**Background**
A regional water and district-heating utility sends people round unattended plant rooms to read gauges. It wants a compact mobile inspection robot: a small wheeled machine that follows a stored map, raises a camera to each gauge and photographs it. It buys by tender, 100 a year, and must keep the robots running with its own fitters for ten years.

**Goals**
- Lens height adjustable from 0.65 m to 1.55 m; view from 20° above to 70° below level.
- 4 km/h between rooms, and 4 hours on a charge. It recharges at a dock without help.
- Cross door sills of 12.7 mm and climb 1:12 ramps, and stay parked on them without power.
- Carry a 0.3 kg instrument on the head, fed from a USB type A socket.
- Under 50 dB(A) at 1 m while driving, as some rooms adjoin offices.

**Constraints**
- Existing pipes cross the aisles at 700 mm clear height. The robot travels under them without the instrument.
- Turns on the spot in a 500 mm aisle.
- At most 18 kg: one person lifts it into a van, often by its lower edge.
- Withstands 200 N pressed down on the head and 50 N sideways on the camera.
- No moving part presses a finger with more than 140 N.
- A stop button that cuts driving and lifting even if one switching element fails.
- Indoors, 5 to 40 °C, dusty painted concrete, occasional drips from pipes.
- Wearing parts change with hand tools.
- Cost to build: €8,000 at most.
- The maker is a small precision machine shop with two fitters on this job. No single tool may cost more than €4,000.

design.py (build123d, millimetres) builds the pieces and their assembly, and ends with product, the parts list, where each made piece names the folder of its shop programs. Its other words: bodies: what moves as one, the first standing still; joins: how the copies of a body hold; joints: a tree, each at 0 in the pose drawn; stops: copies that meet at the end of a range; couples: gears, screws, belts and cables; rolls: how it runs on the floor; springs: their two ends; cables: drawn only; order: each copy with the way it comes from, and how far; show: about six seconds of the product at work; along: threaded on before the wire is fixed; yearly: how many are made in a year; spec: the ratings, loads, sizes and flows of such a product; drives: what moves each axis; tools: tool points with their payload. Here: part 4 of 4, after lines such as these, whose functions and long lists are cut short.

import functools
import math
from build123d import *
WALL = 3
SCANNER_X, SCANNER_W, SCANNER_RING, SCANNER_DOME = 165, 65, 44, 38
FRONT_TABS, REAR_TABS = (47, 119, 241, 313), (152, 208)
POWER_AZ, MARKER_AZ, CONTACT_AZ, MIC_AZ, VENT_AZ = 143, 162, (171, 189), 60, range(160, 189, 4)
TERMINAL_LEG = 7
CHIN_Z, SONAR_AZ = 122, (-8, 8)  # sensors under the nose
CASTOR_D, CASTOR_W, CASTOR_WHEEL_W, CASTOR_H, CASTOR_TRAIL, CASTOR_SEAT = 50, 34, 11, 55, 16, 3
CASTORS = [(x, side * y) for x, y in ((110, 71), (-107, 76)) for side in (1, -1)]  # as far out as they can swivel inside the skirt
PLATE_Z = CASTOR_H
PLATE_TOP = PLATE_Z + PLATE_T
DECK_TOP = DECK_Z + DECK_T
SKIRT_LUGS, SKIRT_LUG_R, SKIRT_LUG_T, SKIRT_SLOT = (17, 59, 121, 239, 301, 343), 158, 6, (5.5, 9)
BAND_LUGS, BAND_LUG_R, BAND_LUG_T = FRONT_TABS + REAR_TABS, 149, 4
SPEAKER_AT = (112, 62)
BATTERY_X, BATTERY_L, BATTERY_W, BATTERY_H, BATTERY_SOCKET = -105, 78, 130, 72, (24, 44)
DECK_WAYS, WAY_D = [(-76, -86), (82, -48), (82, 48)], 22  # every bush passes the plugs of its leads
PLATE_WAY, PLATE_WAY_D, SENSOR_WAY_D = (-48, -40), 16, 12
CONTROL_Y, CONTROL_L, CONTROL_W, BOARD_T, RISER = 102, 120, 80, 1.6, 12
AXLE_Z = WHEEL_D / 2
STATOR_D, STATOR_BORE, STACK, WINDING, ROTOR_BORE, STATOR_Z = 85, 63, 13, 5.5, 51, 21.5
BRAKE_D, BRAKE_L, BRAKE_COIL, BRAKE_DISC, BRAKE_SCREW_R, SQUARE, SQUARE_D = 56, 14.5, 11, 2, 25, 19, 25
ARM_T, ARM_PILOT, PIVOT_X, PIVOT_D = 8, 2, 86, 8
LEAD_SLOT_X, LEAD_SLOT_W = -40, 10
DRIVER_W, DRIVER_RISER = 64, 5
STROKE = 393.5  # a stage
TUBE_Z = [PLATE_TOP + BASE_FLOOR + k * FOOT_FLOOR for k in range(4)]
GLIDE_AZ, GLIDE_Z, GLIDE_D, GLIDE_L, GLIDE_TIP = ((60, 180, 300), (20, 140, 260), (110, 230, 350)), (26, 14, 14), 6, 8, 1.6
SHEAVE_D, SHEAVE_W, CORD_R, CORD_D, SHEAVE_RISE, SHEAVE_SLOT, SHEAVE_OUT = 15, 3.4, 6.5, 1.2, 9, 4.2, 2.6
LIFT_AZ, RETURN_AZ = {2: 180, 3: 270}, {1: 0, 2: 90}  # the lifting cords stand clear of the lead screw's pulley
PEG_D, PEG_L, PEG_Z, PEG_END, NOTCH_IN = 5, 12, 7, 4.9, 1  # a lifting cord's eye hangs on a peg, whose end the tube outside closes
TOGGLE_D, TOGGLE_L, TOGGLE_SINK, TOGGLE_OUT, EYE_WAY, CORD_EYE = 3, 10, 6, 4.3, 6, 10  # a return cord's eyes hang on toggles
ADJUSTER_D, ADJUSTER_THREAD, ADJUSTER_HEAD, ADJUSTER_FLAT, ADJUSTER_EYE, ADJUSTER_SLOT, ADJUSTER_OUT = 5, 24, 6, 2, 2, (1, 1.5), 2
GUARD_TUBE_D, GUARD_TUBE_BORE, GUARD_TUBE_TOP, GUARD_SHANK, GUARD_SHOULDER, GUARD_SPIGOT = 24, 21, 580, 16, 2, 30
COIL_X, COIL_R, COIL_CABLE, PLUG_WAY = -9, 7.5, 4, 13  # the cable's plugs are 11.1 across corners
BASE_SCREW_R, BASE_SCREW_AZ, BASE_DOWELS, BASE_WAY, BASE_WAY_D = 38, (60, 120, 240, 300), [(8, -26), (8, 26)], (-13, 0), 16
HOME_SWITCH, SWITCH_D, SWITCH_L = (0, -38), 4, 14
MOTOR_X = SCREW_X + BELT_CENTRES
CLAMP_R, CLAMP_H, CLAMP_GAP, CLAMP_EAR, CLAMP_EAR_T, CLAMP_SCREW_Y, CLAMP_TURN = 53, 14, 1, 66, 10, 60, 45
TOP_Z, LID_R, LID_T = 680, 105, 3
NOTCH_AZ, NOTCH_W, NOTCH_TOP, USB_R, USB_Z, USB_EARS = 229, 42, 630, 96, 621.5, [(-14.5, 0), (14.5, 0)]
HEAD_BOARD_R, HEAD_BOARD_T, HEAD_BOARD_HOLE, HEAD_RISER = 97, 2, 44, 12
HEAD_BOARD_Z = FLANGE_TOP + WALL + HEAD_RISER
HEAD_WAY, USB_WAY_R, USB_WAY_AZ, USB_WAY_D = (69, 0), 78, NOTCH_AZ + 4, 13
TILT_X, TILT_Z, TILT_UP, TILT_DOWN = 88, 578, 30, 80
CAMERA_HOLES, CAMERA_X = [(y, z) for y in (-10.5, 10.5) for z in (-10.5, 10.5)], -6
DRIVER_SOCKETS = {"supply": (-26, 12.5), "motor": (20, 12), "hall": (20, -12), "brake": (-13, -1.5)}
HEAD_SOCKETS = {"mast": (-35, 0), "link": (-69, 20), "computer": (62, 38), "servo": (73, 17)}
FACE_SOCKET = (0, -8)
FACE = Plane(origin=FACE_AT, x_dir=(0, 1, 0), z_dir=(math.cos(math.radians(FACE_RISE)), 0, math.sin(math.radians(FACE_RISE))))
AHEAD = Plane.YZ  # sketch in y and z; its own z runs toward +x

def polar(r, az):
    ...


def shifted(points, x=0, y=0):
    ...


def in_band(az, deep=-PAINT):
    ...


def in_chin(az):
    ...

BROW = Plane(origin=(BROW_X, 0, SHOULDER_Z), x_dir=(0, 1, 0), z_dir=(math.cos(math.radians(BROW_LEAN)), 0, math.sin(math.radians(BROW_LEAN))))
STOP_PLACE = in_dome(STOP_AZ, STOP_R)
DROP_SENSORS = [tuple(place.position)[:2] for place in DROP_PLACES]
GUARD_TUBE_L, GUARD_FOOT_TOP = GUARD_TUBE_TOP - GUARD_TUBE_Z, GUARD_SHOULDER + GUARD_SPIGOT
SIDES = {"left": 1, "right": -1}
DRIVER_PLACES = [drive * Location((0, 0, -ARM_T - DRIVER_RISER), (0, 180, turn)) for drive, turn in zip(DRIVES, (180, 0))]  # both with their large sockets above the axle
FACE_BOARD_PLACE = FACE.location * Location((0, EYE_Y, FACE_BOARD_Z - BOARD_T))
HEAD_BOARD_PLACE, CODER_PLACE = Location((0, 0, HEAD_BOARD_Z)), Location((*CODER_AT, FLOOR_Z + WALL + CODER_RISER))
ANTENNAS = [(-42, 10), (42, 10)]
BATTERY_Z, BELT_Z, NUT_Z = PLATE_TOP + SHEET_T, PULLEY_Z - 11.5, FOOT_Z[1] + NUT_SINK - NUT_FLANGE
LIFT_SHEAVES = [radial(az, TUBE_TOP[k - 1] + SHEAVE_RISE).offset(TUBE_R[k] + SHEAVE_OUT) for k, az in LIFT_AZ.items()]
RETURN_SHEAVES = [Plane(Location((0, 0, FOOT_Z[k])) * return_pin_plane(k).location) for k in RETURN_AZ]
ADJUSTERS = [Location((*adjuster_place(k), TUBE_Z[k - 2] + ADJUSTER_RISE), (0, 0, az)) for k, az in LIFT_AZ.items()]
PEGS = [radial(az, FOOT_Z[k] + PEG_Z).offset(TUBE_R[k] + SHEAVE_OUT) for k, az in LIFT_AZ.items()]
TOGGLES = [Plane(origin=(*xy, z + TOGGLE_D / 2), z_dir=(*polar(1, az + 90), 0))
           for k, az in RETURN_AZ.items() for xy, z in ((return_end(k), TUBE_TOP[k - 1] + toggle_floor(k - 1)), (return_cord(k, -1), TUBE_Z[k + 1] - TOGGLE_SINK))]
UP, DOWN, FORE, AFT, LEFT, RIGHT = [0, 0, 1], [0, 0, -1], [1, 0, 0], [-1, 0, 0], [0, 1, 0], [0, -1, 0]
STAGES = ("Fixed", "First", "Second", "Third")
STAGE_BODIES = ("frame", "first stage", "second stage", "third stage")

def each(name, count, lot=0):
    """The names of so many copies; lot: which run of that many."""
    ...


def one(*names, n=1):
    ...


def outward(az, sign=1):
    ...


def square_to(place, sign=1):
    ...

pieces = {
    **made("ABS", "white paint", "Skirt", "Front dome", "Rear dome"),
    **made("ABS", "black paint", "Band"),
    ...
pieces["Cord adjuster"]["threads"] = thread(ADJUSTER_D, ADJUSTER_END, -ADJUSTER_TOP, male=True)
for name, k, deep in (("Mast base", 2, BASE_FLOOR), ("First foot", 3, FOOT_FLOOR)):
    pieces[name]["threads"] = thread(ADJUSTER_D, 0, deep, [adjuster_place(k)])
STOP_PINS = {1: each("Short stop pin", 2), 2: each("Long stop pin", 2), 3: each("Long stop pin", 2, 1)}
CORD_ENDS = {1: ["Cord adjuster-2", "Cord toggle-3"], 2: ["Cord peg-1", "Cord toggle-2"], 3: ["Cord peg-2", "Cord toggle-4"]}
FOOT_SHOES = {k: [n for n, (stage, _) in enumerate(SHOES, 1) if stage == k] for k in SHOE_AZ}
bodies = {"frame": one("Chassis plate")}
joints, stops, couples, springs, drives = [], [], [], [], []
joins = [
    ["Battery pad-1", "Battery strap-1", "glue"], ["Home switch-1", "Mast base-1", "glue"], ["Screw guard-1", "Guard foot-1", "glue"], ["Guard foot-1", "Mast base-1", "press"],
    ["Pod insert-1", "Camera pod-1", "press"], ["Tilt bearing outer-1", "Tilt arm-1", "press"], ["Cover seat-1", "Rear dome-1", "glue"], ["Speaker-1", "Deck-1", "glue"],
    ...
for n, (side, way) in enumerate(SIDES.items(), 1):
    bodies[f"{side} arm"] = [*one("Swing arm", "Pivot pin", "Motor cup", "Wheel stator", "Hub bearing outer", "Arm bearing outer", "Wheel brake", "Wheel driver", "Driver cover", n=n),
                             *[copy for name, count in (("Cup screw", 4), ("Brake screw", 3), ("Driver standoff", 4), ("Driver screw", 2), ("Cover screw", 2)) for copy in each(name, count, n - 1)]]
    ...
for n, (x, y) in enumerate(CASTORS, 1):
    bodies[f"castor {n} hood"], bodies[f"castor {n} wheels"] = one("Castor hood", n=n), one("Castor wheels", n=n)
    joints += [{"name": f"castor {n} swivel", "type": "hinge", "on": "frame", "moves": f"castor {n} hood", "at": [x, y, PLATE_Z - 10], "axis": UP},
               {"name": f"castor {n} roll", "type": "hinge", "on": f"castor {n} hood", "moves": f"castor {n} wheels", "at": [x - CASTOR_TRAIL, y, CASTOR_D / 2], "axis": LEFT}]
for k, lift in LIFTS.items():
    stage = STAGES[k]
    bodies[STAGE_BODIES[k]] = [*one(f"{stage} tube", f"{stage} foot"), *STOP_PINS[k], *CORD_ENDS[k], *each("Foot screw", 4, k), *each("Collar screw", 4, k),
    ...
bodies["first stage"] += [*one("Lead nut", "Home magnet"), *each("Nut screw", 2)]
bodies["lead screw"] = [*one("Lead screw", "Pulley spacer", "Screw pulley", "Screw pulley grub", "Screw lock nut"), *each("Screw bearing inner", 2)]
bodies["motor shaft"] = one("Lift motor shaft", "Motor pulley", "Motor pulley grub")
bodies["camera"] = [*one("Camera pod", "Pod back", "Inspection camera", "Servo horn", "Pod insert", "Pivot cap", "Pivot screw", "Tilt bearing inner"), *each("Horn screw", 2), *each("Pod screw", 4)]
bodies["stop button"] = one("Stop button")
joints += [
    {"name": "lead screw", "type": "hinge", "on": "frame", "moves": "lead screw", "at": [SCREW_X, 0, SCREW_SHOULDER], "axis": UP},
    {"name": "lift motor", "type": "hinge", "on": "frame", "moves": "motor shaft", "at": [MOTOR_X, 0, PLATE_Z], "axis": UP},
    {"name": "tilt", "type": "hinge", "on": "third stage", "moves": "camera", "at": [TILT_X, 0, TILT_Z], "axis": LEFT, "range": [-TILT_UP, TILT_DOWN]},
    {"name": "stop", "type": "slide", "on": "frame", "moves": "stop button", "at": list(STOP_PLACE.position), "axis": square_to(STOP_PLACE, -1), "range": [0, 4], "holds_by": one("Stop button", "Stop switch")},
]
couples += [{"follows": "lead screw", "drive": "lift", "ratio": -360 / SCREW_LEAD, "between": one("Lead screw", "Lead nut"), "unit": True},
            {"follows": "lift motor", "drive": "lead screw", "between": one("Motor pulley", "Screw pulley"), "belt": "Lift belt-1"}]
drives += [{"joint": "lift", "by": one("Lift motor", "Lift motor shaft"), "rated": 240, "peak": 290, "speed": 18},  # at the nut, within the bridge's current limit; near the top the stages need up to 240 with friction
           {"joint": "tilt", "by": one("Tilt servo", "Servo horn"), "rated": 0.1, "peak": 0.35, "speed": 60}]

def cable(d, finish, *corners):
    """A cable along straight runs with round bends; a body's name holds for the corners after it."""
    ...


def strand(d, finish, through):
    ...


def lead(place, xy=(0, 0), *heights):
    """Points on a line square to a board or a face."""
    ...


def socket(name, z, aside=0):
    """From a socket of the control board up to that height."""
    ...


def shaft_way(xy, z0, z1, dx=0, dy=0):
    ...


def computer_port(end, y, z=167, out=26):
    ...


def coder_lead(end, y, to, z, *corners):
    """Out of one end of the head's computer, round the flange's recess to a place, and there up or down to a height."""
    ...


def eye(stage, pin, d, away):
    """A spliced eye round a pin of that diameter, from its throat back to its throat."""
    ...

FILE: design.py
def cord(stage, sheave, way, first, last):
    """From the stage below over (way 1) or under (way -1) a sheave of that stage, to the stage above; each end is a pin's plane and diameter."""
    body, centre, up = STAGE_BODIES[stage], sheave.origin, Vector(0, 0, way)
    across = up.cross(sheave.z_dir)
    across *= math.copysign(CORD_R, across.dot(last[0].origin - first[0].origin))
    return strand(CORD_D, "white plastic", [*eye(stage - 1, *first, up), (body, centre - across, up), (body, centre + up * CORD_R, across), (body, centre + across, -up),
                                            *[(name, point, -heading) for name, point, heading in eye(stage + 1, *last, up)[::-1]]])


def drive_leads(side, driver):
    """Phase, Hall and brake leads: through the arm's slot, and across the driver to their sockets."""
    rear, stator = -SIDES[side], WINDING + 1.2 - STATOR_Z - ARM_T - DRIVER_RISER
    x, coil = rear * (-LEAD_SLOT_X - 0.5), -ARM_T - DRIVER_RISER - ARM_PILOT - BRAKE_COIL / 2
    runs = (("motor", 3.2, "yellow rubber", 23, [(x, 3, stator), (x, 3, 23)]), ("hall", 2.2, "grey rubber", 12, [(x, 0, stator), (x, 0, 12), (DRIVER_SOCKETS["hall"][0] + 9 * rear, 0, 12)]),
            ("brake", 2, "black rubber", 15, [(rear * BRAKE_D / 2, -2.8, coil), (x, -2.8, coil), (x, -2.8, 15)]))
    return [cable(d, colour, f"{side} arm", *[(driver * Location(corner)).position for corner in corners], *lead(driver, DRIVER_SOCKETS[name], high, BOARD_T)) for name, d, colour, high, corners in runs]


def drop_lead(n, x, y):
    """Up through the chassis plate, to a socket of its own; those on the left go round the lift motor or the battery."""
    way, detour, z = (RIGHT_WAY, [(106, 0)], 94 + 2 * n) if x > 0 else (REAR_WAY, [(-57, 70), (-57, -78)], 104 + 2 * n)
    return cable(2, "grey rubber", (x, y, PLATE_Z), (x, y, z), *[(*xy, z) for xy in detour if y > CASTORS[0][1]], *shaft_way(way, z, 176 + n, *polar(7, 95 + 25 * (n % 4))), *socket(f"drop {6 - n}", 176 + n)[::-1])


def mast_cable():
    """A finished lead with a plug at each end, held under the chassis plate and at the head's flange."""
    low, high, turns, bush, plug = TUBE_Z[0] + GUARD_FOOT_TOP + 26, GUARD_TUBE_TOP - 10, 92, PLATE_Z - 17, lead(HEAD_BOARD_PLACE, HEAD_SOCKETS["mast"], HEAD_BOARD_T + 2.7)[0]
    below = cable(COIL_CABLE, "black rubber", *socket("mast", 180), *shaft_way(REAR_WAY, 180, 120, 2, 4), *shaft_way(PLATE_WAY, 100, bush, 0, 1.5), (-17, -36, bush), *shaft_way(BASE_WAY, bush, PLATE_TOP + 4),
                  *shaft_way((COIL_X, 0), TUBE_Z[0] + 10, low - 20))
    above = cable(COIL_CABLE, "black rubber", "third stage", *shaft_way((COIL_X, 0), high + 20, plug.Z), plug)
    rise = (high - low) / turns / (2 * math.pi)
    coil = strand(COIL_CABLE, "black rubber", [(STAGE_BODIES[n // turns], (*shifted([polar(COIL_R, 90 * n)], COIL_X)[0], low + rise * n * math.pi / 2), (*polar(COIL_R, 90 * n + 90), rise)) for n in range(4 * turns)])
    return {**below, "through": below["through"] + coil["through"] + above["through"]}


def servo_wire(aside, colour):
    """Ground, 5 V and data run side by side."""
    z = TILT_Z + 14 + aside
    return cable(1.4, colour, "third stage", *lead(HEAD_BOARD_PLACE, shifted([HEAD_SOCKETS["servo"]], aside)[0], 0, aside - 18), *shaft_way(HEAD_WAY, HEAD_BOARD_Z + aside - 18, z, aside, 5),
                 (HEAD_WAY[0] + aside, 32, z), (TILT_X - 10, 32, z))


REAR_WAY, RIGHT_WAY, LEFT_WAY = DECK_WAYS
SCANNER_BACK = SCANNER_X - SCANNER_W / 2
# Rails
#   PACK     battery, 25.2 V (21 to 29.4), 15 A fuse on the control board; charged at 3 A through the rear contacts and a blocking diode
#   DRIVE    PACK behind two cut-offs in series, 8.8 A: a 16 A relay on the stop switch's first NC contact, and a transistor on its second, which comes on 40 ms later
#            and charges the drivers with under 4 A, so that the relay closes dry. The controller reads the rail behind each, and so finds one that has failed shut
#   SYSTEM   PACK behind the power button's transistor, 3 A fuse: computer, scanner, mast cable, ring lamps, converters, relay coil
#   5 V      2 A converter on the control board (sensors, face), 2 A converter on the head board (servo); 3.3 V from the first
#   PH sockets carry 5 V at most; sockets that take the same plug have the same pins
# Loads, their drivers or inputs, and their cables
#   Wheel motors, 4 A, 8.6 A peak in the winding: three half bridges on each wheel driver; phase lead 3 x 0.75 mm2, Hall lead 5 x 0.08
#   Wheel brakes, 0.3 A: held open from DRIVE by a transistor on each wheel driver, 2 x 0.14. Stopped, off or flat, their springs hold 37 N; a 1:12 ramp asks 13
#   Wheel encoders: chip on the driver's underside, opposite the shaft's magnet; no cable
#   Wheel drivers, limited to 3.5 A each from DRIVE: with CAN from the control board, 2 x 0.75 + 2 x 0.14. After a stop, 1 ohm takes what the motors feed back
#   Every controller on CAN runs from a crystal of 16 MHz, 30 ppm
#   Lift motor and its encoder: DRV8871 on DRIVE, with a shunt that the controller reads, and two inputs, 2 x 0.5 + 4 x 0.08. No brake: the screw locks itself
#            Resistors limit it to 1.23 A up and 0.29 A down; 10 ohm, which a diode bridges on the way up, let that limit hold at stall. It then pulls with 50 N, and with the stages' 75 N
#            a finger under a collar's cone meets 125 N. The mast creeps over its last 40, and backs off when the current rises or the count stops. The head stays 26 above the top collar
#            To start down from a rise or a stall, the controller fires a one-shot that allows 0.93 A, and ends it after 3 at the nut; by itself it ends within 1.2 s
#   Head: SYSTEM at 0.8 A and 100 Mbit Ethernet by the coiled cable, 5.5 m of 2 x 0.25 + two twisted pairs, with a PHD 2 x 4 plug at each end; both boards pass the pairs on to a patch lead
#   Head computer: SYSTEM from the head board; it packs the camera's video, and feeds camera and USB socket from its own ports
#   Tilt servo, limited to 1 A, with its encoder: the head computer's serial port and 5 V of the head board, 3 x 0.25
#   Stop switch, power button, home switch, and every ultrasonic, drop and marker sensor: each on its own socket of the control board, which divides the sensors' 5 V signals to 3.4 and also carries the tilt sensor
#   Scanner: SYSTEM from the control board, Ethernet to the computer; driving cameras, speaker, microphone, antennas: the computer's ports
#   The leads of the battery, and of what sits in the skirt and the dome, also unplug at that end
#   Face board with its two displays, 0.2 A: 5 V and CAN from the control board. No fan: the computer's fins and the rear vents carry the heat off
#   Ground is bonded to the frame at one screw of the control board
# The controller allows 1.39 m/s only with the mast on its home switch, over floor that the scanner has seen; elsewhere 0.4 m/s, from which it stops in 50, within the drop sensors' lead of 87
#   Reversing it allows 0.15 m/s, with a grip of 38 N; it takes ramps at 0.2 m/s, and crosses sills of up to 12.7 forward
#   The tilt sensor lets the mast up only within 5 degrees of level (a 1:12 ramp); beyond 3 degrees the robot first runs 200 straight ahead, so that its castors trail and stand wide
#   It drives with the mast up only within 3 degrees, at 0.2 m/s and 0.3 m/s2
# The mast's cords are heat-set braided HMPE 1.2, which breaks at 1800 N. Each end is a locked eye splice, buried 60, which holds 1600 N; each cord is bedded in at 700 N and then measured
#   They bear 210 N when the lift stalls, 440 under 200 N on the raised head, and 530 when the robot is snatched up by its head at 2 g
#   A stage's lifting and return cords form one loop, which its adjuster sets from under the finished robot
#   It takes the slack out at 20 C and goes a third of a turn further, to 10 N at most: a tighter loop drags on its sheaves, and the mast stalls on its way down
cables = [
    *[cord(k, LIFT_SHEAVES[k - 1], 1, (Plane(ADJUSTERS[k - 1] * Location((0, 0, ADJUSTER_EYE)) * AHEAD.location), ADJUSTER_FLAT), (PEGS[k - 1], PEG_D)) for k in (1, 2)],
    *[cord(k, RETURN_SHEAVES[k - 1], -1, *[(plane, TOGGLE_D) for plane in TOGGLES[2 * k - 2:2 * k]]) for k in RETURN_AZ],
    *[cable(3, colour, (BATTERY_X + BATTERY_SOCKET[0] + 2.5 - 5 * n, -BATTERY_W / 2, BATTERY_Z + BATTERY_SOCKET[1]), *shaft_way(REAR_WAY, BATTERY_Z + BATTERY_SOCKET[1], 186 + 4 * n, -3 * n - 1, n - 4),
            *socket("battery", 186 + 4 * n, 2.5 - 5 * n)[::-1]) for n, colour in enumerate(("red rubber", "black rubber"))],
    mast_cable(),
    cable(3, "blue rubber", *socket("link", 184), (-68, -36, 184), (-80, 70, 184), *computer_port(-1, 70, out=32)),  # this and the next: the Ethernet patch leads
    cable(3, "blue rubber", *coder_lead(-1, -10, HEAD_SOCKETS["link"], HEAD_BOARD_Z, (-50, 50))),
    cable(2, "grey rubber", *shaft_way(HOME_SWITCH, TUBE_Z[0] - SWITCH_L - 0.5, PLATE_Z - 11), *shaft_way(PLATE_WAY, PLATE_Z - 11, 100, 0, -3), *shaft_way(REAR_WAY, 122, 172, 4, -2), *socket("home", 172)[::-1]),
    cable(4, "black rubber", *socket("right drive", 180), *shaft_way(RIGHT_WAY, 180, AXLE_Z + DRIVER_SOCKETS["supply"][1], 0, -3), "right arm", *lead(DRIVER_PLACES[1], DRIVER_SOCKETS["supply"], 22, BOARD_T)),

    cable(4, "black rubber", *socket("left drive", 194), (98, -40, 194), *shaft_way(LEFT_WAY, 194, AXLE_Z + 44, 0, 3), "left arm", *lead(DRIVER_PLACES[0], (DRIVER_SOCKETS["supply"][0], 44), 22),
          *lead(DRIVER_PLACES[0], DRIVER_SOCKETS["supply"], 22, BOARD_T)),
    *[wire for side, driver in zip(SIDES, DRIVER_PLACES) for wire in drive_leads(side, driver)],
    cable(4, "black rubber", *socket("lift", 186), (MOTOR_X, 0, 186), (MOTOR_X, 0, PLATE_Z + 98)),
    cable(4, "black rubber", *socket("computer", 200), (-62, -40, 200), (-74, 78, 200), *computer_port(-1, 78)),
    cable(4, "black rubber", *socket("scanner", 174), (105, -60, 174), (105, -10, 172), (SCANNER_BACK, -10, 172)),
    cable(4.5, "blue rubber", (SCANNER_BACK, 10, 163), (108, 10, 163), *computer_port(1, 78, out=60)),
    cable(3, "black rubber", *socket("face", 208), *lead(FACE_BOARD_PLACE, FACE_SOCKET, -38, 0)),
    cable(3, "yellow rubber", *socket("stop", 190), (-90, -60, 190), (-84, 70, 205), *lead(STOP_PLACE, (0, 0), -55, -28)),
    cable(2.5, "black rubber", *socket("power", 198), (-98, -60, 198), (-92, 20, 198), *lead(in_band(POWER_AZ), (0, 0), -40, -18)),
    *[cable(2.5, colour, *socket("charge", 174 + 4 * n, 4 * n - 2), *lead(in_band(az, WALL + 4), (0, TERMINAL_LEG), -40, -TERMINAL_LEG))
      for n, (az, colour) in enumerate(zip(CONTACT_AZ, ("red rubber", "black rubber")))],
    cable(2, "grey rubber", *socket("marker", 203), (-106, -50, 203), *lead(in_band(MARKER_AZ), (0, 0), -40, -14)),
    *[cable(2.5, "grey rubber", *socket(f"sonar {n + 1}", 199), *shaft_way(RIGHT_WAY, 199, CHIN_Z, 4, 3 * n), *lead(in_chin(az), (0, 0), -45, -14)) for n, az in enumerate(SONAR_AZ)],
    *[drop_lead(n, x, y) for n, (x, y) in enumerate(DROP_SENSORS)],
    cable(3, "black rubber", *lead(in_chin(0), (0, 0), -20, -50), *shaft_way(LEFT_WAY, CHIN_Z, 166, 2, -3), *computer_port(1, 92, 166, 36)),
    cable(3, "black rubber", *lead(in_band(180), (0, 0), -20, -50), *computer_port(-1, 94, 163, 22)),
    cable(2, "grey rubber", *shaft_way(SPEAKER_AT, DECK_TOP + 5, 162), (104, 86, 162), *computer_port(1, 86, 162)[1:]),
    cable(1.5, "grey rubber", *lead(in_band(MIC_AZ), (0, 0), -WALL - 2.7, -25), *computer_port(1, 120, 163, 12)),
    *[cable(1.2, "black rubber", *lead(BROW.location, xy, -WALL - 0.4, -18), *computer_port(1, 101 + 4 * n, 166)) for n, xy in enumerate(ANTENNAS)],
    cable(3, "black rubber", *coder_lead(1, 2, shifted([HEAD_WAY], 0, -5)[0], TILT_Z + 30, (80, 44), (86, 6)), "camera", (TILT_X - 28, 0, TILT_Z), (TILT_X + CAMERA_X, 0, TILT_Z)),
    *[servo_wire(aside, colour) for aside, colour in ((-1.5, "black rubber"), (0, "red rubber"), (1.5, "yellow rubber"))],
    cable(3, "black rubber", *coder_lead(-1, 2, polar(USB_WAY_R, USB_WAY_AZ), USB_Z + 5, polar(92, 150), polar(88, 180), polar(68, 210))),
    cable(3, "black rubber", *coder_lead(1, -8, HEAD_SOCKETS["computer"], HEAD_BOARD_Z, (58, 60))),
]


def put(copies, way=None, travel=30):
    """One step; a name alone means its first copy."""
    copies = [copies if copies[0] == "@" or copies[-1].isdigit() else f"{copies}-1"] if isinstance(copies, str) else copies
    return {"put": copies, **({"from": way, "travel": travel} if way else {})}


def group(name, way, travel, *steps):
    """Built aside, then put in."""
    return [{"group": name, "steps": [s for step in steps for s in (step if isinstance(step, list) else [step])]}, {"put": [f"@{name}"], "path": way} if travel is None else put(f"@{name}", way, travel)]


def drive_steps(n, side):
    """The end shield is slid onto the shaft by hand, in the open and with its brake released; only then is the shaft pressed, by its own end, into the cup's bearing."""
    out, inward = [0, SIDES[side], 0], [0, -SIDES[side], 0]
    return [*group(f"{side} drive", UP, 140,
                   put(f"Motor cup-{n}"), put(one("Hub bearing inner", "Hub bearing outer", n=n), inward, 50), put(f"Wheel stator-{n}", inward, 40),
                   group(f"{side} rotor", inward, 70, put(f"Wheel shaft-{n}"), put(f"Wheel rotor-{n}", inward, 45),
                         group(f"{side} end shield", inward, 40, put(f"Swing arm-{n}"), put(one("Arm bearing inner", "Arm bearing outer", n=n), out, 15), put(f"Pivot pin-{n}", out, 35),
                               put(one("Wheel brake", "Brake disc", n=n), out, 15), put(each("Brake screw", 3, n - 1), out, 25))),
                   put(f"Encoder magnet-{n}", inward, 15),
                   put(each("Cup screw", 4, n - 1), inward, 35), put(each("Driver standoff", 4, n - 1), inward, 25), put(f"Wheel driver-{n}", inward, 20), put(each("Driver screw", 2, n - 1), inward, 20),
                   put(f"Driver cover-{n}", inward, 25), put(each("Cover screw", 2, n - 1), inward, 25),
                   put(f"Pivot block-{2 * n - 1}", inward, 25), put(f"Pivot block-{2 * n}", out, 60),
                   group(f"{side} tyred wheel", out, 30, put(f"Wheel rim-{n}"), {"put": [f"Tyre-{n}"], "in_place": "poured"}), put(each("Hub screw", 4, n - 1), out, 35)),
            put(each("Block screw", 4, n - 1), UP, 100)]


def stage_steps(k):
    """Builds stage k, with the stages inside it lowered in from above. Its lifting cord, threaded over its collar's sheave on the bench, is hooked on the peg and led up the tube.
    While a foot is still outside, the return cord from the foot above is drawn out of its slot, the sheave pushed in over it, and its free eye led up the tube on a line."""
    stage = STAGES[k]
    steps = [put(f"{stage} foot"), put(STOP_PINS[k], UP, 25), *[put([f"{name}-{n}" for n in FOOT_SHOES[k]], UP, 20) for name in ("Shoe shim", "Glide shoe")],
             *([put(CORD_ENDS[k][0], outward(LIFT_AZ[k]), 15), put(CORD_ENDS[k][1], UP, 15)] if k > 1 else [put("Home magnet", UP, 25)]), put(f"{stage} tube", UP, 100), put(each("Foot screw", 4, k), DOWN, 30)]
    if k < 3:
        steps += [stage_steps(k + 1), put(f"Sheave-{k + 2}", outward(RETURN_AZ[k]), 25), {"put": [f"Foot sheave pin-{k}"], "path": [list(RETURN_SHEAVES[k - 1].z_dir * 17), [0, 0, -25]]}]
    if k == 1:
        steps += [put(one("Lead screw", "Lead nut"), DOWN, 460), put(each("Nut screw", 2), DOWN, 70)]
    return group(f"{stage.lower()} stage", UP, 600, *steps)


def collar_steps(k):
    """Closes tube k, and sets its glides to the tube inside. The lifting cord's far end is still free: its adjuster is drawn down between the tubes as the collar comes on.
    The return cord's eye is drawn up through the collar for its toggle, with the stage inside lifted a little."""
    stage = STAGES[k]
    steps = [put(f"{stage} collar", UP, 120)]
    if k:
        inward = outward(LIFT_AZ[k + 1], -1)
        steps = [group(f"{stage.lower()} guide", UP, 600, put(f"{stage} collar"), put(f"Sheave-{k}", inward, 15), put(f"Sheave stud-{k}", inward, 20))[0], put([f"Cord adjuster-{k}", f"@{stage.lower()} guide"], UP, 600)]
    return [*steps, put(each("Collar screw", 4, k), UP, 120), *([put(f"Cord toggle-{2 * k + 1}", UP, 120)] if k < 2 else []),
            put(each(f"{stage} pad", 3), UP, 90), *[put(one("Glide screw", "Glide tip", n=3 * k + n), outward(az), 20) for n, az in enumerate(GLIDE_AZ[k], 1)], put(f"{stage} wiper", UP, 90)]


def tab_steps(angles, first):
    return [group(f"tab {n}", DOWN, 60, put(f"Dome tab-{n}"), put(f"Dome insert-{n}", outward(az), 20)) for n, az in enumerate(angles, first)]


FACE_OUT, FACE_IN = list(FACE.z_dir), list(-FACE.z_dir)
order = [
    put("Chassis plate"), put(["Plate bush-1", *each("Switch bush", 7)[1:]], UP, 15), put("Switch bush", DOWN, 15),
    put(each("Drop sensor", 6), DOWN, 60), put(each("Drop sensor screw", 12), DOWN, 60),
    *[put(one("Castor stem", "Castor hood", "Castor wheels", n=n), DOWN, 60) for n in range(1, 5)], put(each("Castor nut", 4), UP, 100),
    *[step for n, side in enumerate(SIDES, 1) for step in drive_steps(n, side)],
    put(each("Deck post", 4), UP, 100), put(each("Post screw", 4), DOWN, 65), put(each("Wheel spring", 2), UP, 40),
    *group("deck", UP, 60, put("Deck"), put(each("Deck nut", 10), DOWN, 15), put(each("Deck bush", 3), UP, 15), put(each("Spring seat", 2), DOWN, 15), put(each("Seat screw", 2), UP, 20),
           put(each("Wheel well", 2), UP, 15), put(each("Well screw", 4), UP, 15), put(each("Deck standoff", 8), UP, 20), put("Speaker", UP, 20), put(one("Scanner", "Scanner dome"), UP, 20), put(each("Scanner screw", 4), DOWN, 30)),
    put(each("Post screw", 4, 1), UP, 70),
    *group("mast", UP, 200,
           put("Mast base"), put("Guard foot", UP, 25), put("Screw guard", UP, 50), *[put(one("Screw bearing inner", "Screw bearing outer", n=n), DOWN, 25) for n in (2, 1)],
           put([*each("Base dowel", 2), "Home switch-1"], DOWN, 25), put("Fixed tube", UP, 520), put(each("Foot screw", 4), DOWN, 35), stage_steps(1), *[collar_steps(k) for k in range(3)]),
    put(each("Base screw", 4), DOWN, 70), put("Mast bush", DOWN, 70), put("Pulley spacer", DOWN, 65), put("Screw pulley", DOWN, 60), put("Screw lock nut", DOWN, 40), put("Screw pulley grub", FORE, 20),
    *group("lift drive", DOWN, 165, put(one("Lift motor", "Lift motor shaft")), put("Motor plate", DOWN, 30), put(each("Motor screw", 4), DOWN, 35), put("Motor pulley", DOWN, 25), put("Motor pulley grub", FORE, 25)),
    {"put": ["Lift belt-1"], "in_place": "wound"}, put(each("Tension screw", 2), DOWN, 65), put("Belt guard", DOWN, 60), put(each("Guard screw", 4), DOWN, 65),  # an endless belt, slipped on with the motor slid in
    *[{"put": [f"Mast clamp-{n + 1}"], "path": [[0, 0, 70], [*polar(80, CLAMP_TURN + 180 * n), 0]]} for n in (0, 1)],
    *[put(f"Clamp screw-{n + 1}", outward(CLAMP_TURN + 180 * n), 30) for n in (0, 1)], put(each("Clamp foot screw", 4), UP, 70),
    put(one("Control board", "Computer"), UP, 70), put(each("Board screw", 8), UP, 70),
    *group("band", UP, 500, put("Band"), *[put(f"Band bracket-{n + 1}", outward(az, -1), 30) for n, az in enumerate(BAND_LUGS)],
           *[put(name, square_to(in_band(az), sign), 35) for name, az, sign in (("Power button", POWER_AZ, 1), ("Power button nut", POWER_AZ, -1), ("Driving camera-2", 180, 1),
                                                                               ("Sensor nut-4", 180, -1), ("Marker sensor", MARKER_AZ, 1), ("Marker nut", MARKER_AZ, -1), ("Microphone", MIC_AZ, -1))],
           *[put(name, square_to(in_band(az), sign), 25) for n, az in enumerate(CONTACT_AZ, 1)
             for name, sign in ((f"Charge contact-{n}", 1), (f"Contact nut-{n}", -1), (f"Ring terminal-{n}", -1), (f"Contact nut-{n + 2}", -1))],
           put(each("Antenna", 2), AFT, 20)),
    put(each("Band screw", 6), UP, 80),
    *group("battery", AFT, 160, put("Battery tray"), put("Battery", UP, 30), group("strap", UP, 90, put("Battery strap"), put(each("Clinch nut", 4), UP, 80), put("Battery pad", DOWN, 80))),
    put(each("Strap screw", 4), DOWN, 65),
    group("skirt", DOWN, 150, put("Skirt"), *[put(f"Skirt bracket-{n + 1}", outward(az, -1), 30) for n, az in enumerate(SKIRT_LUGS)],
          *[put(name, square_to(in_chin(az), sign), 30) for n, (sensor, az) in enumerate(zip(("Driving camera-1", *each("Ultrasonic sensor", 2)), (0, *SONAR_AZ)), 1)
            for name, sign in ((sensor, 1), (f"Sensor nut-{n}", -1))])[0],
    {**put("@skirt", DOWN, 150), "aside": {copy: [2 * CASTOR_TRAIL, 0, 0] for n in (3, 4) for copy in one("Castor hood", "Castor wheels", n=n)}},
    put(each("Skirt screw", 6), DOWN, 60),
    *group("front shell", [[0, 0, 30], [350, 0, 0]], None, put("Front dome"), put(one("Left seam strip", "Right seam strip"), DOWN, 70), *tab_steps(FRONT_TABS, 1),
           put(one("Stop switch", "Stop button"), square_to(STOP_PLACE), 40), put("Stop switch nut", square_to(STOP_PLACE, -1), 35),
           group("face", FACE_IN, 50, put("Face bracket"), group("eyes", FACE_IN, 30, put("Face board"), put(each("Eye display", 2), FACE_OUT, 10)), put(each("Face screw", 4), FACE_IN, 30)), put("Face window", FACE_OUT, 30)),
    *group("rear shell", [[0, 0, 30], [-250, 0, 0]], None, put("Rear dome"), *tab_steps(REAR_TABS, 5), group("seat", DOWN, 90, put("Cover seat"), put(each("Cover magnet", 2), UP, 40))),
    *[put(f"Dome screw-{n + 1}", outward(az), 35) for n, az in enumerate(FRONT_TABS + REAR_TABS)],
    *group("top shell", [[0, 0, 35], [-200, 0, 0]], None, put("Top cover"), put(each("Cover magnet", 2, 1), DOWN, 15)),
    *group("flange", UP, 40, put("Head flange"), put("Cable gland", DOWN, 20), put("Gland nut", UP, 15)), put(each("Collar screw", 4, 3), UP, 25),
    *group("head", UP, 100, put("Head bowl"), put(each("Bowl insert", 4), UP, 15), put(each("Bowl insert", 2, 2), RIGHT, 90), put(each("Bowl insert", 2, 3), LEFT, 70),
           {"put": ["USB socket-1"], "path": [outward(NOTCH_AZ, -5), [0, 0, -30]]}, put(each("Socket screw", 2), outward(NOTCH_AZ), 25), put("Head computer", UP, 50), put(each("Head computer screw", 4), UP, 50),
           group("pod", DOWN, 40, put("Camera pod"), put("Pod insert", RIGHT, 10), put(one("Tilt servo", "Servo horn"), LEFT, 15), put(each("Horn screw", 2), RIGHT, 50),
                 put("Inspection camera", AFT, 40), put("Pod back", AFT, 20), put(each("Pod screw", 4), AFT, 25), put("Servo plate", LEFT, 15), put(each("Servo screw", 4), LEFT, 15)),
           put(each("Servo plate screw", 2), LEFT, 70),
           group("bearing arm", [[0, -4, 0], [0, 0, -70]], None, put("Tilt arm"), put(one("Tilt bearing inner", "Tilt bearing outer"), RIGHT, 15)),
           put(each("Tilt arm screw", 2), RIGHT, 90), put("Pivot cap", RIGHT, 90), put("Pivot screw", RIGHT, 90)),
    put(each("Long head standoff", 4), UP, 65), put("Head board", UP, 30), put(each("Short head standoff", 4), UP, 30), put("Light ring", UP, 30), *group("lid", UP, 20, put("Head lid"), put(each("Lid nut", 4), DOWN, 15), put(each("Lid plug", 4), UP, 15)), put(each("Lid screw", 8), UP, 20),
]

product = {
    "name": "Compact mobile inspection robot", "yearly": 100,
    "pieces": pieces, "bodies": bodies, "joins": joins, "joints": joints, "stops": stops, "couples": couples, "springs": springs, "drives": drives, "cables": cables, "order": order,
    "rolls": {"along": FORE, "wheels": [[f"{side} wheel", f"Tyre-{n}"] for n, side in enumerate(SIDES, 1)] + [[f"castor {n} roll", f"Castor wheels-{n}"] for n in range(1, 5)]},
    "tools": [{"on": "Head lid-1", "at": [0, 0, TOP_Z], "payload_kg": 0.3}],
    "show": [{"light": True, "seconds": 0.4}, {"move": {"roll": 350}, "seconds": 1.4}, {"move": {"lift": STROKE}, "seconds": 1.8}, {"move": {"tilt": 60}, "seconds": 0.7}, {"move": {"tilt": -20}, "seconds": 0.7},
             {"move": {"lift": 0, "tilt": 0}, "seconds": 1.5}],
    "spec": {"size": [379, 350, 680], "grams": 16000, "volts": 25.2, "watts": 60, "run_hours": 4, "sill_mm": 12.7,
             "loads": [{"on": "Head lid-1", "newtons": 200, "way": DOWN}, {"on": "Camera pod-1", "newtons": 50, "way": LEFT}]},
}
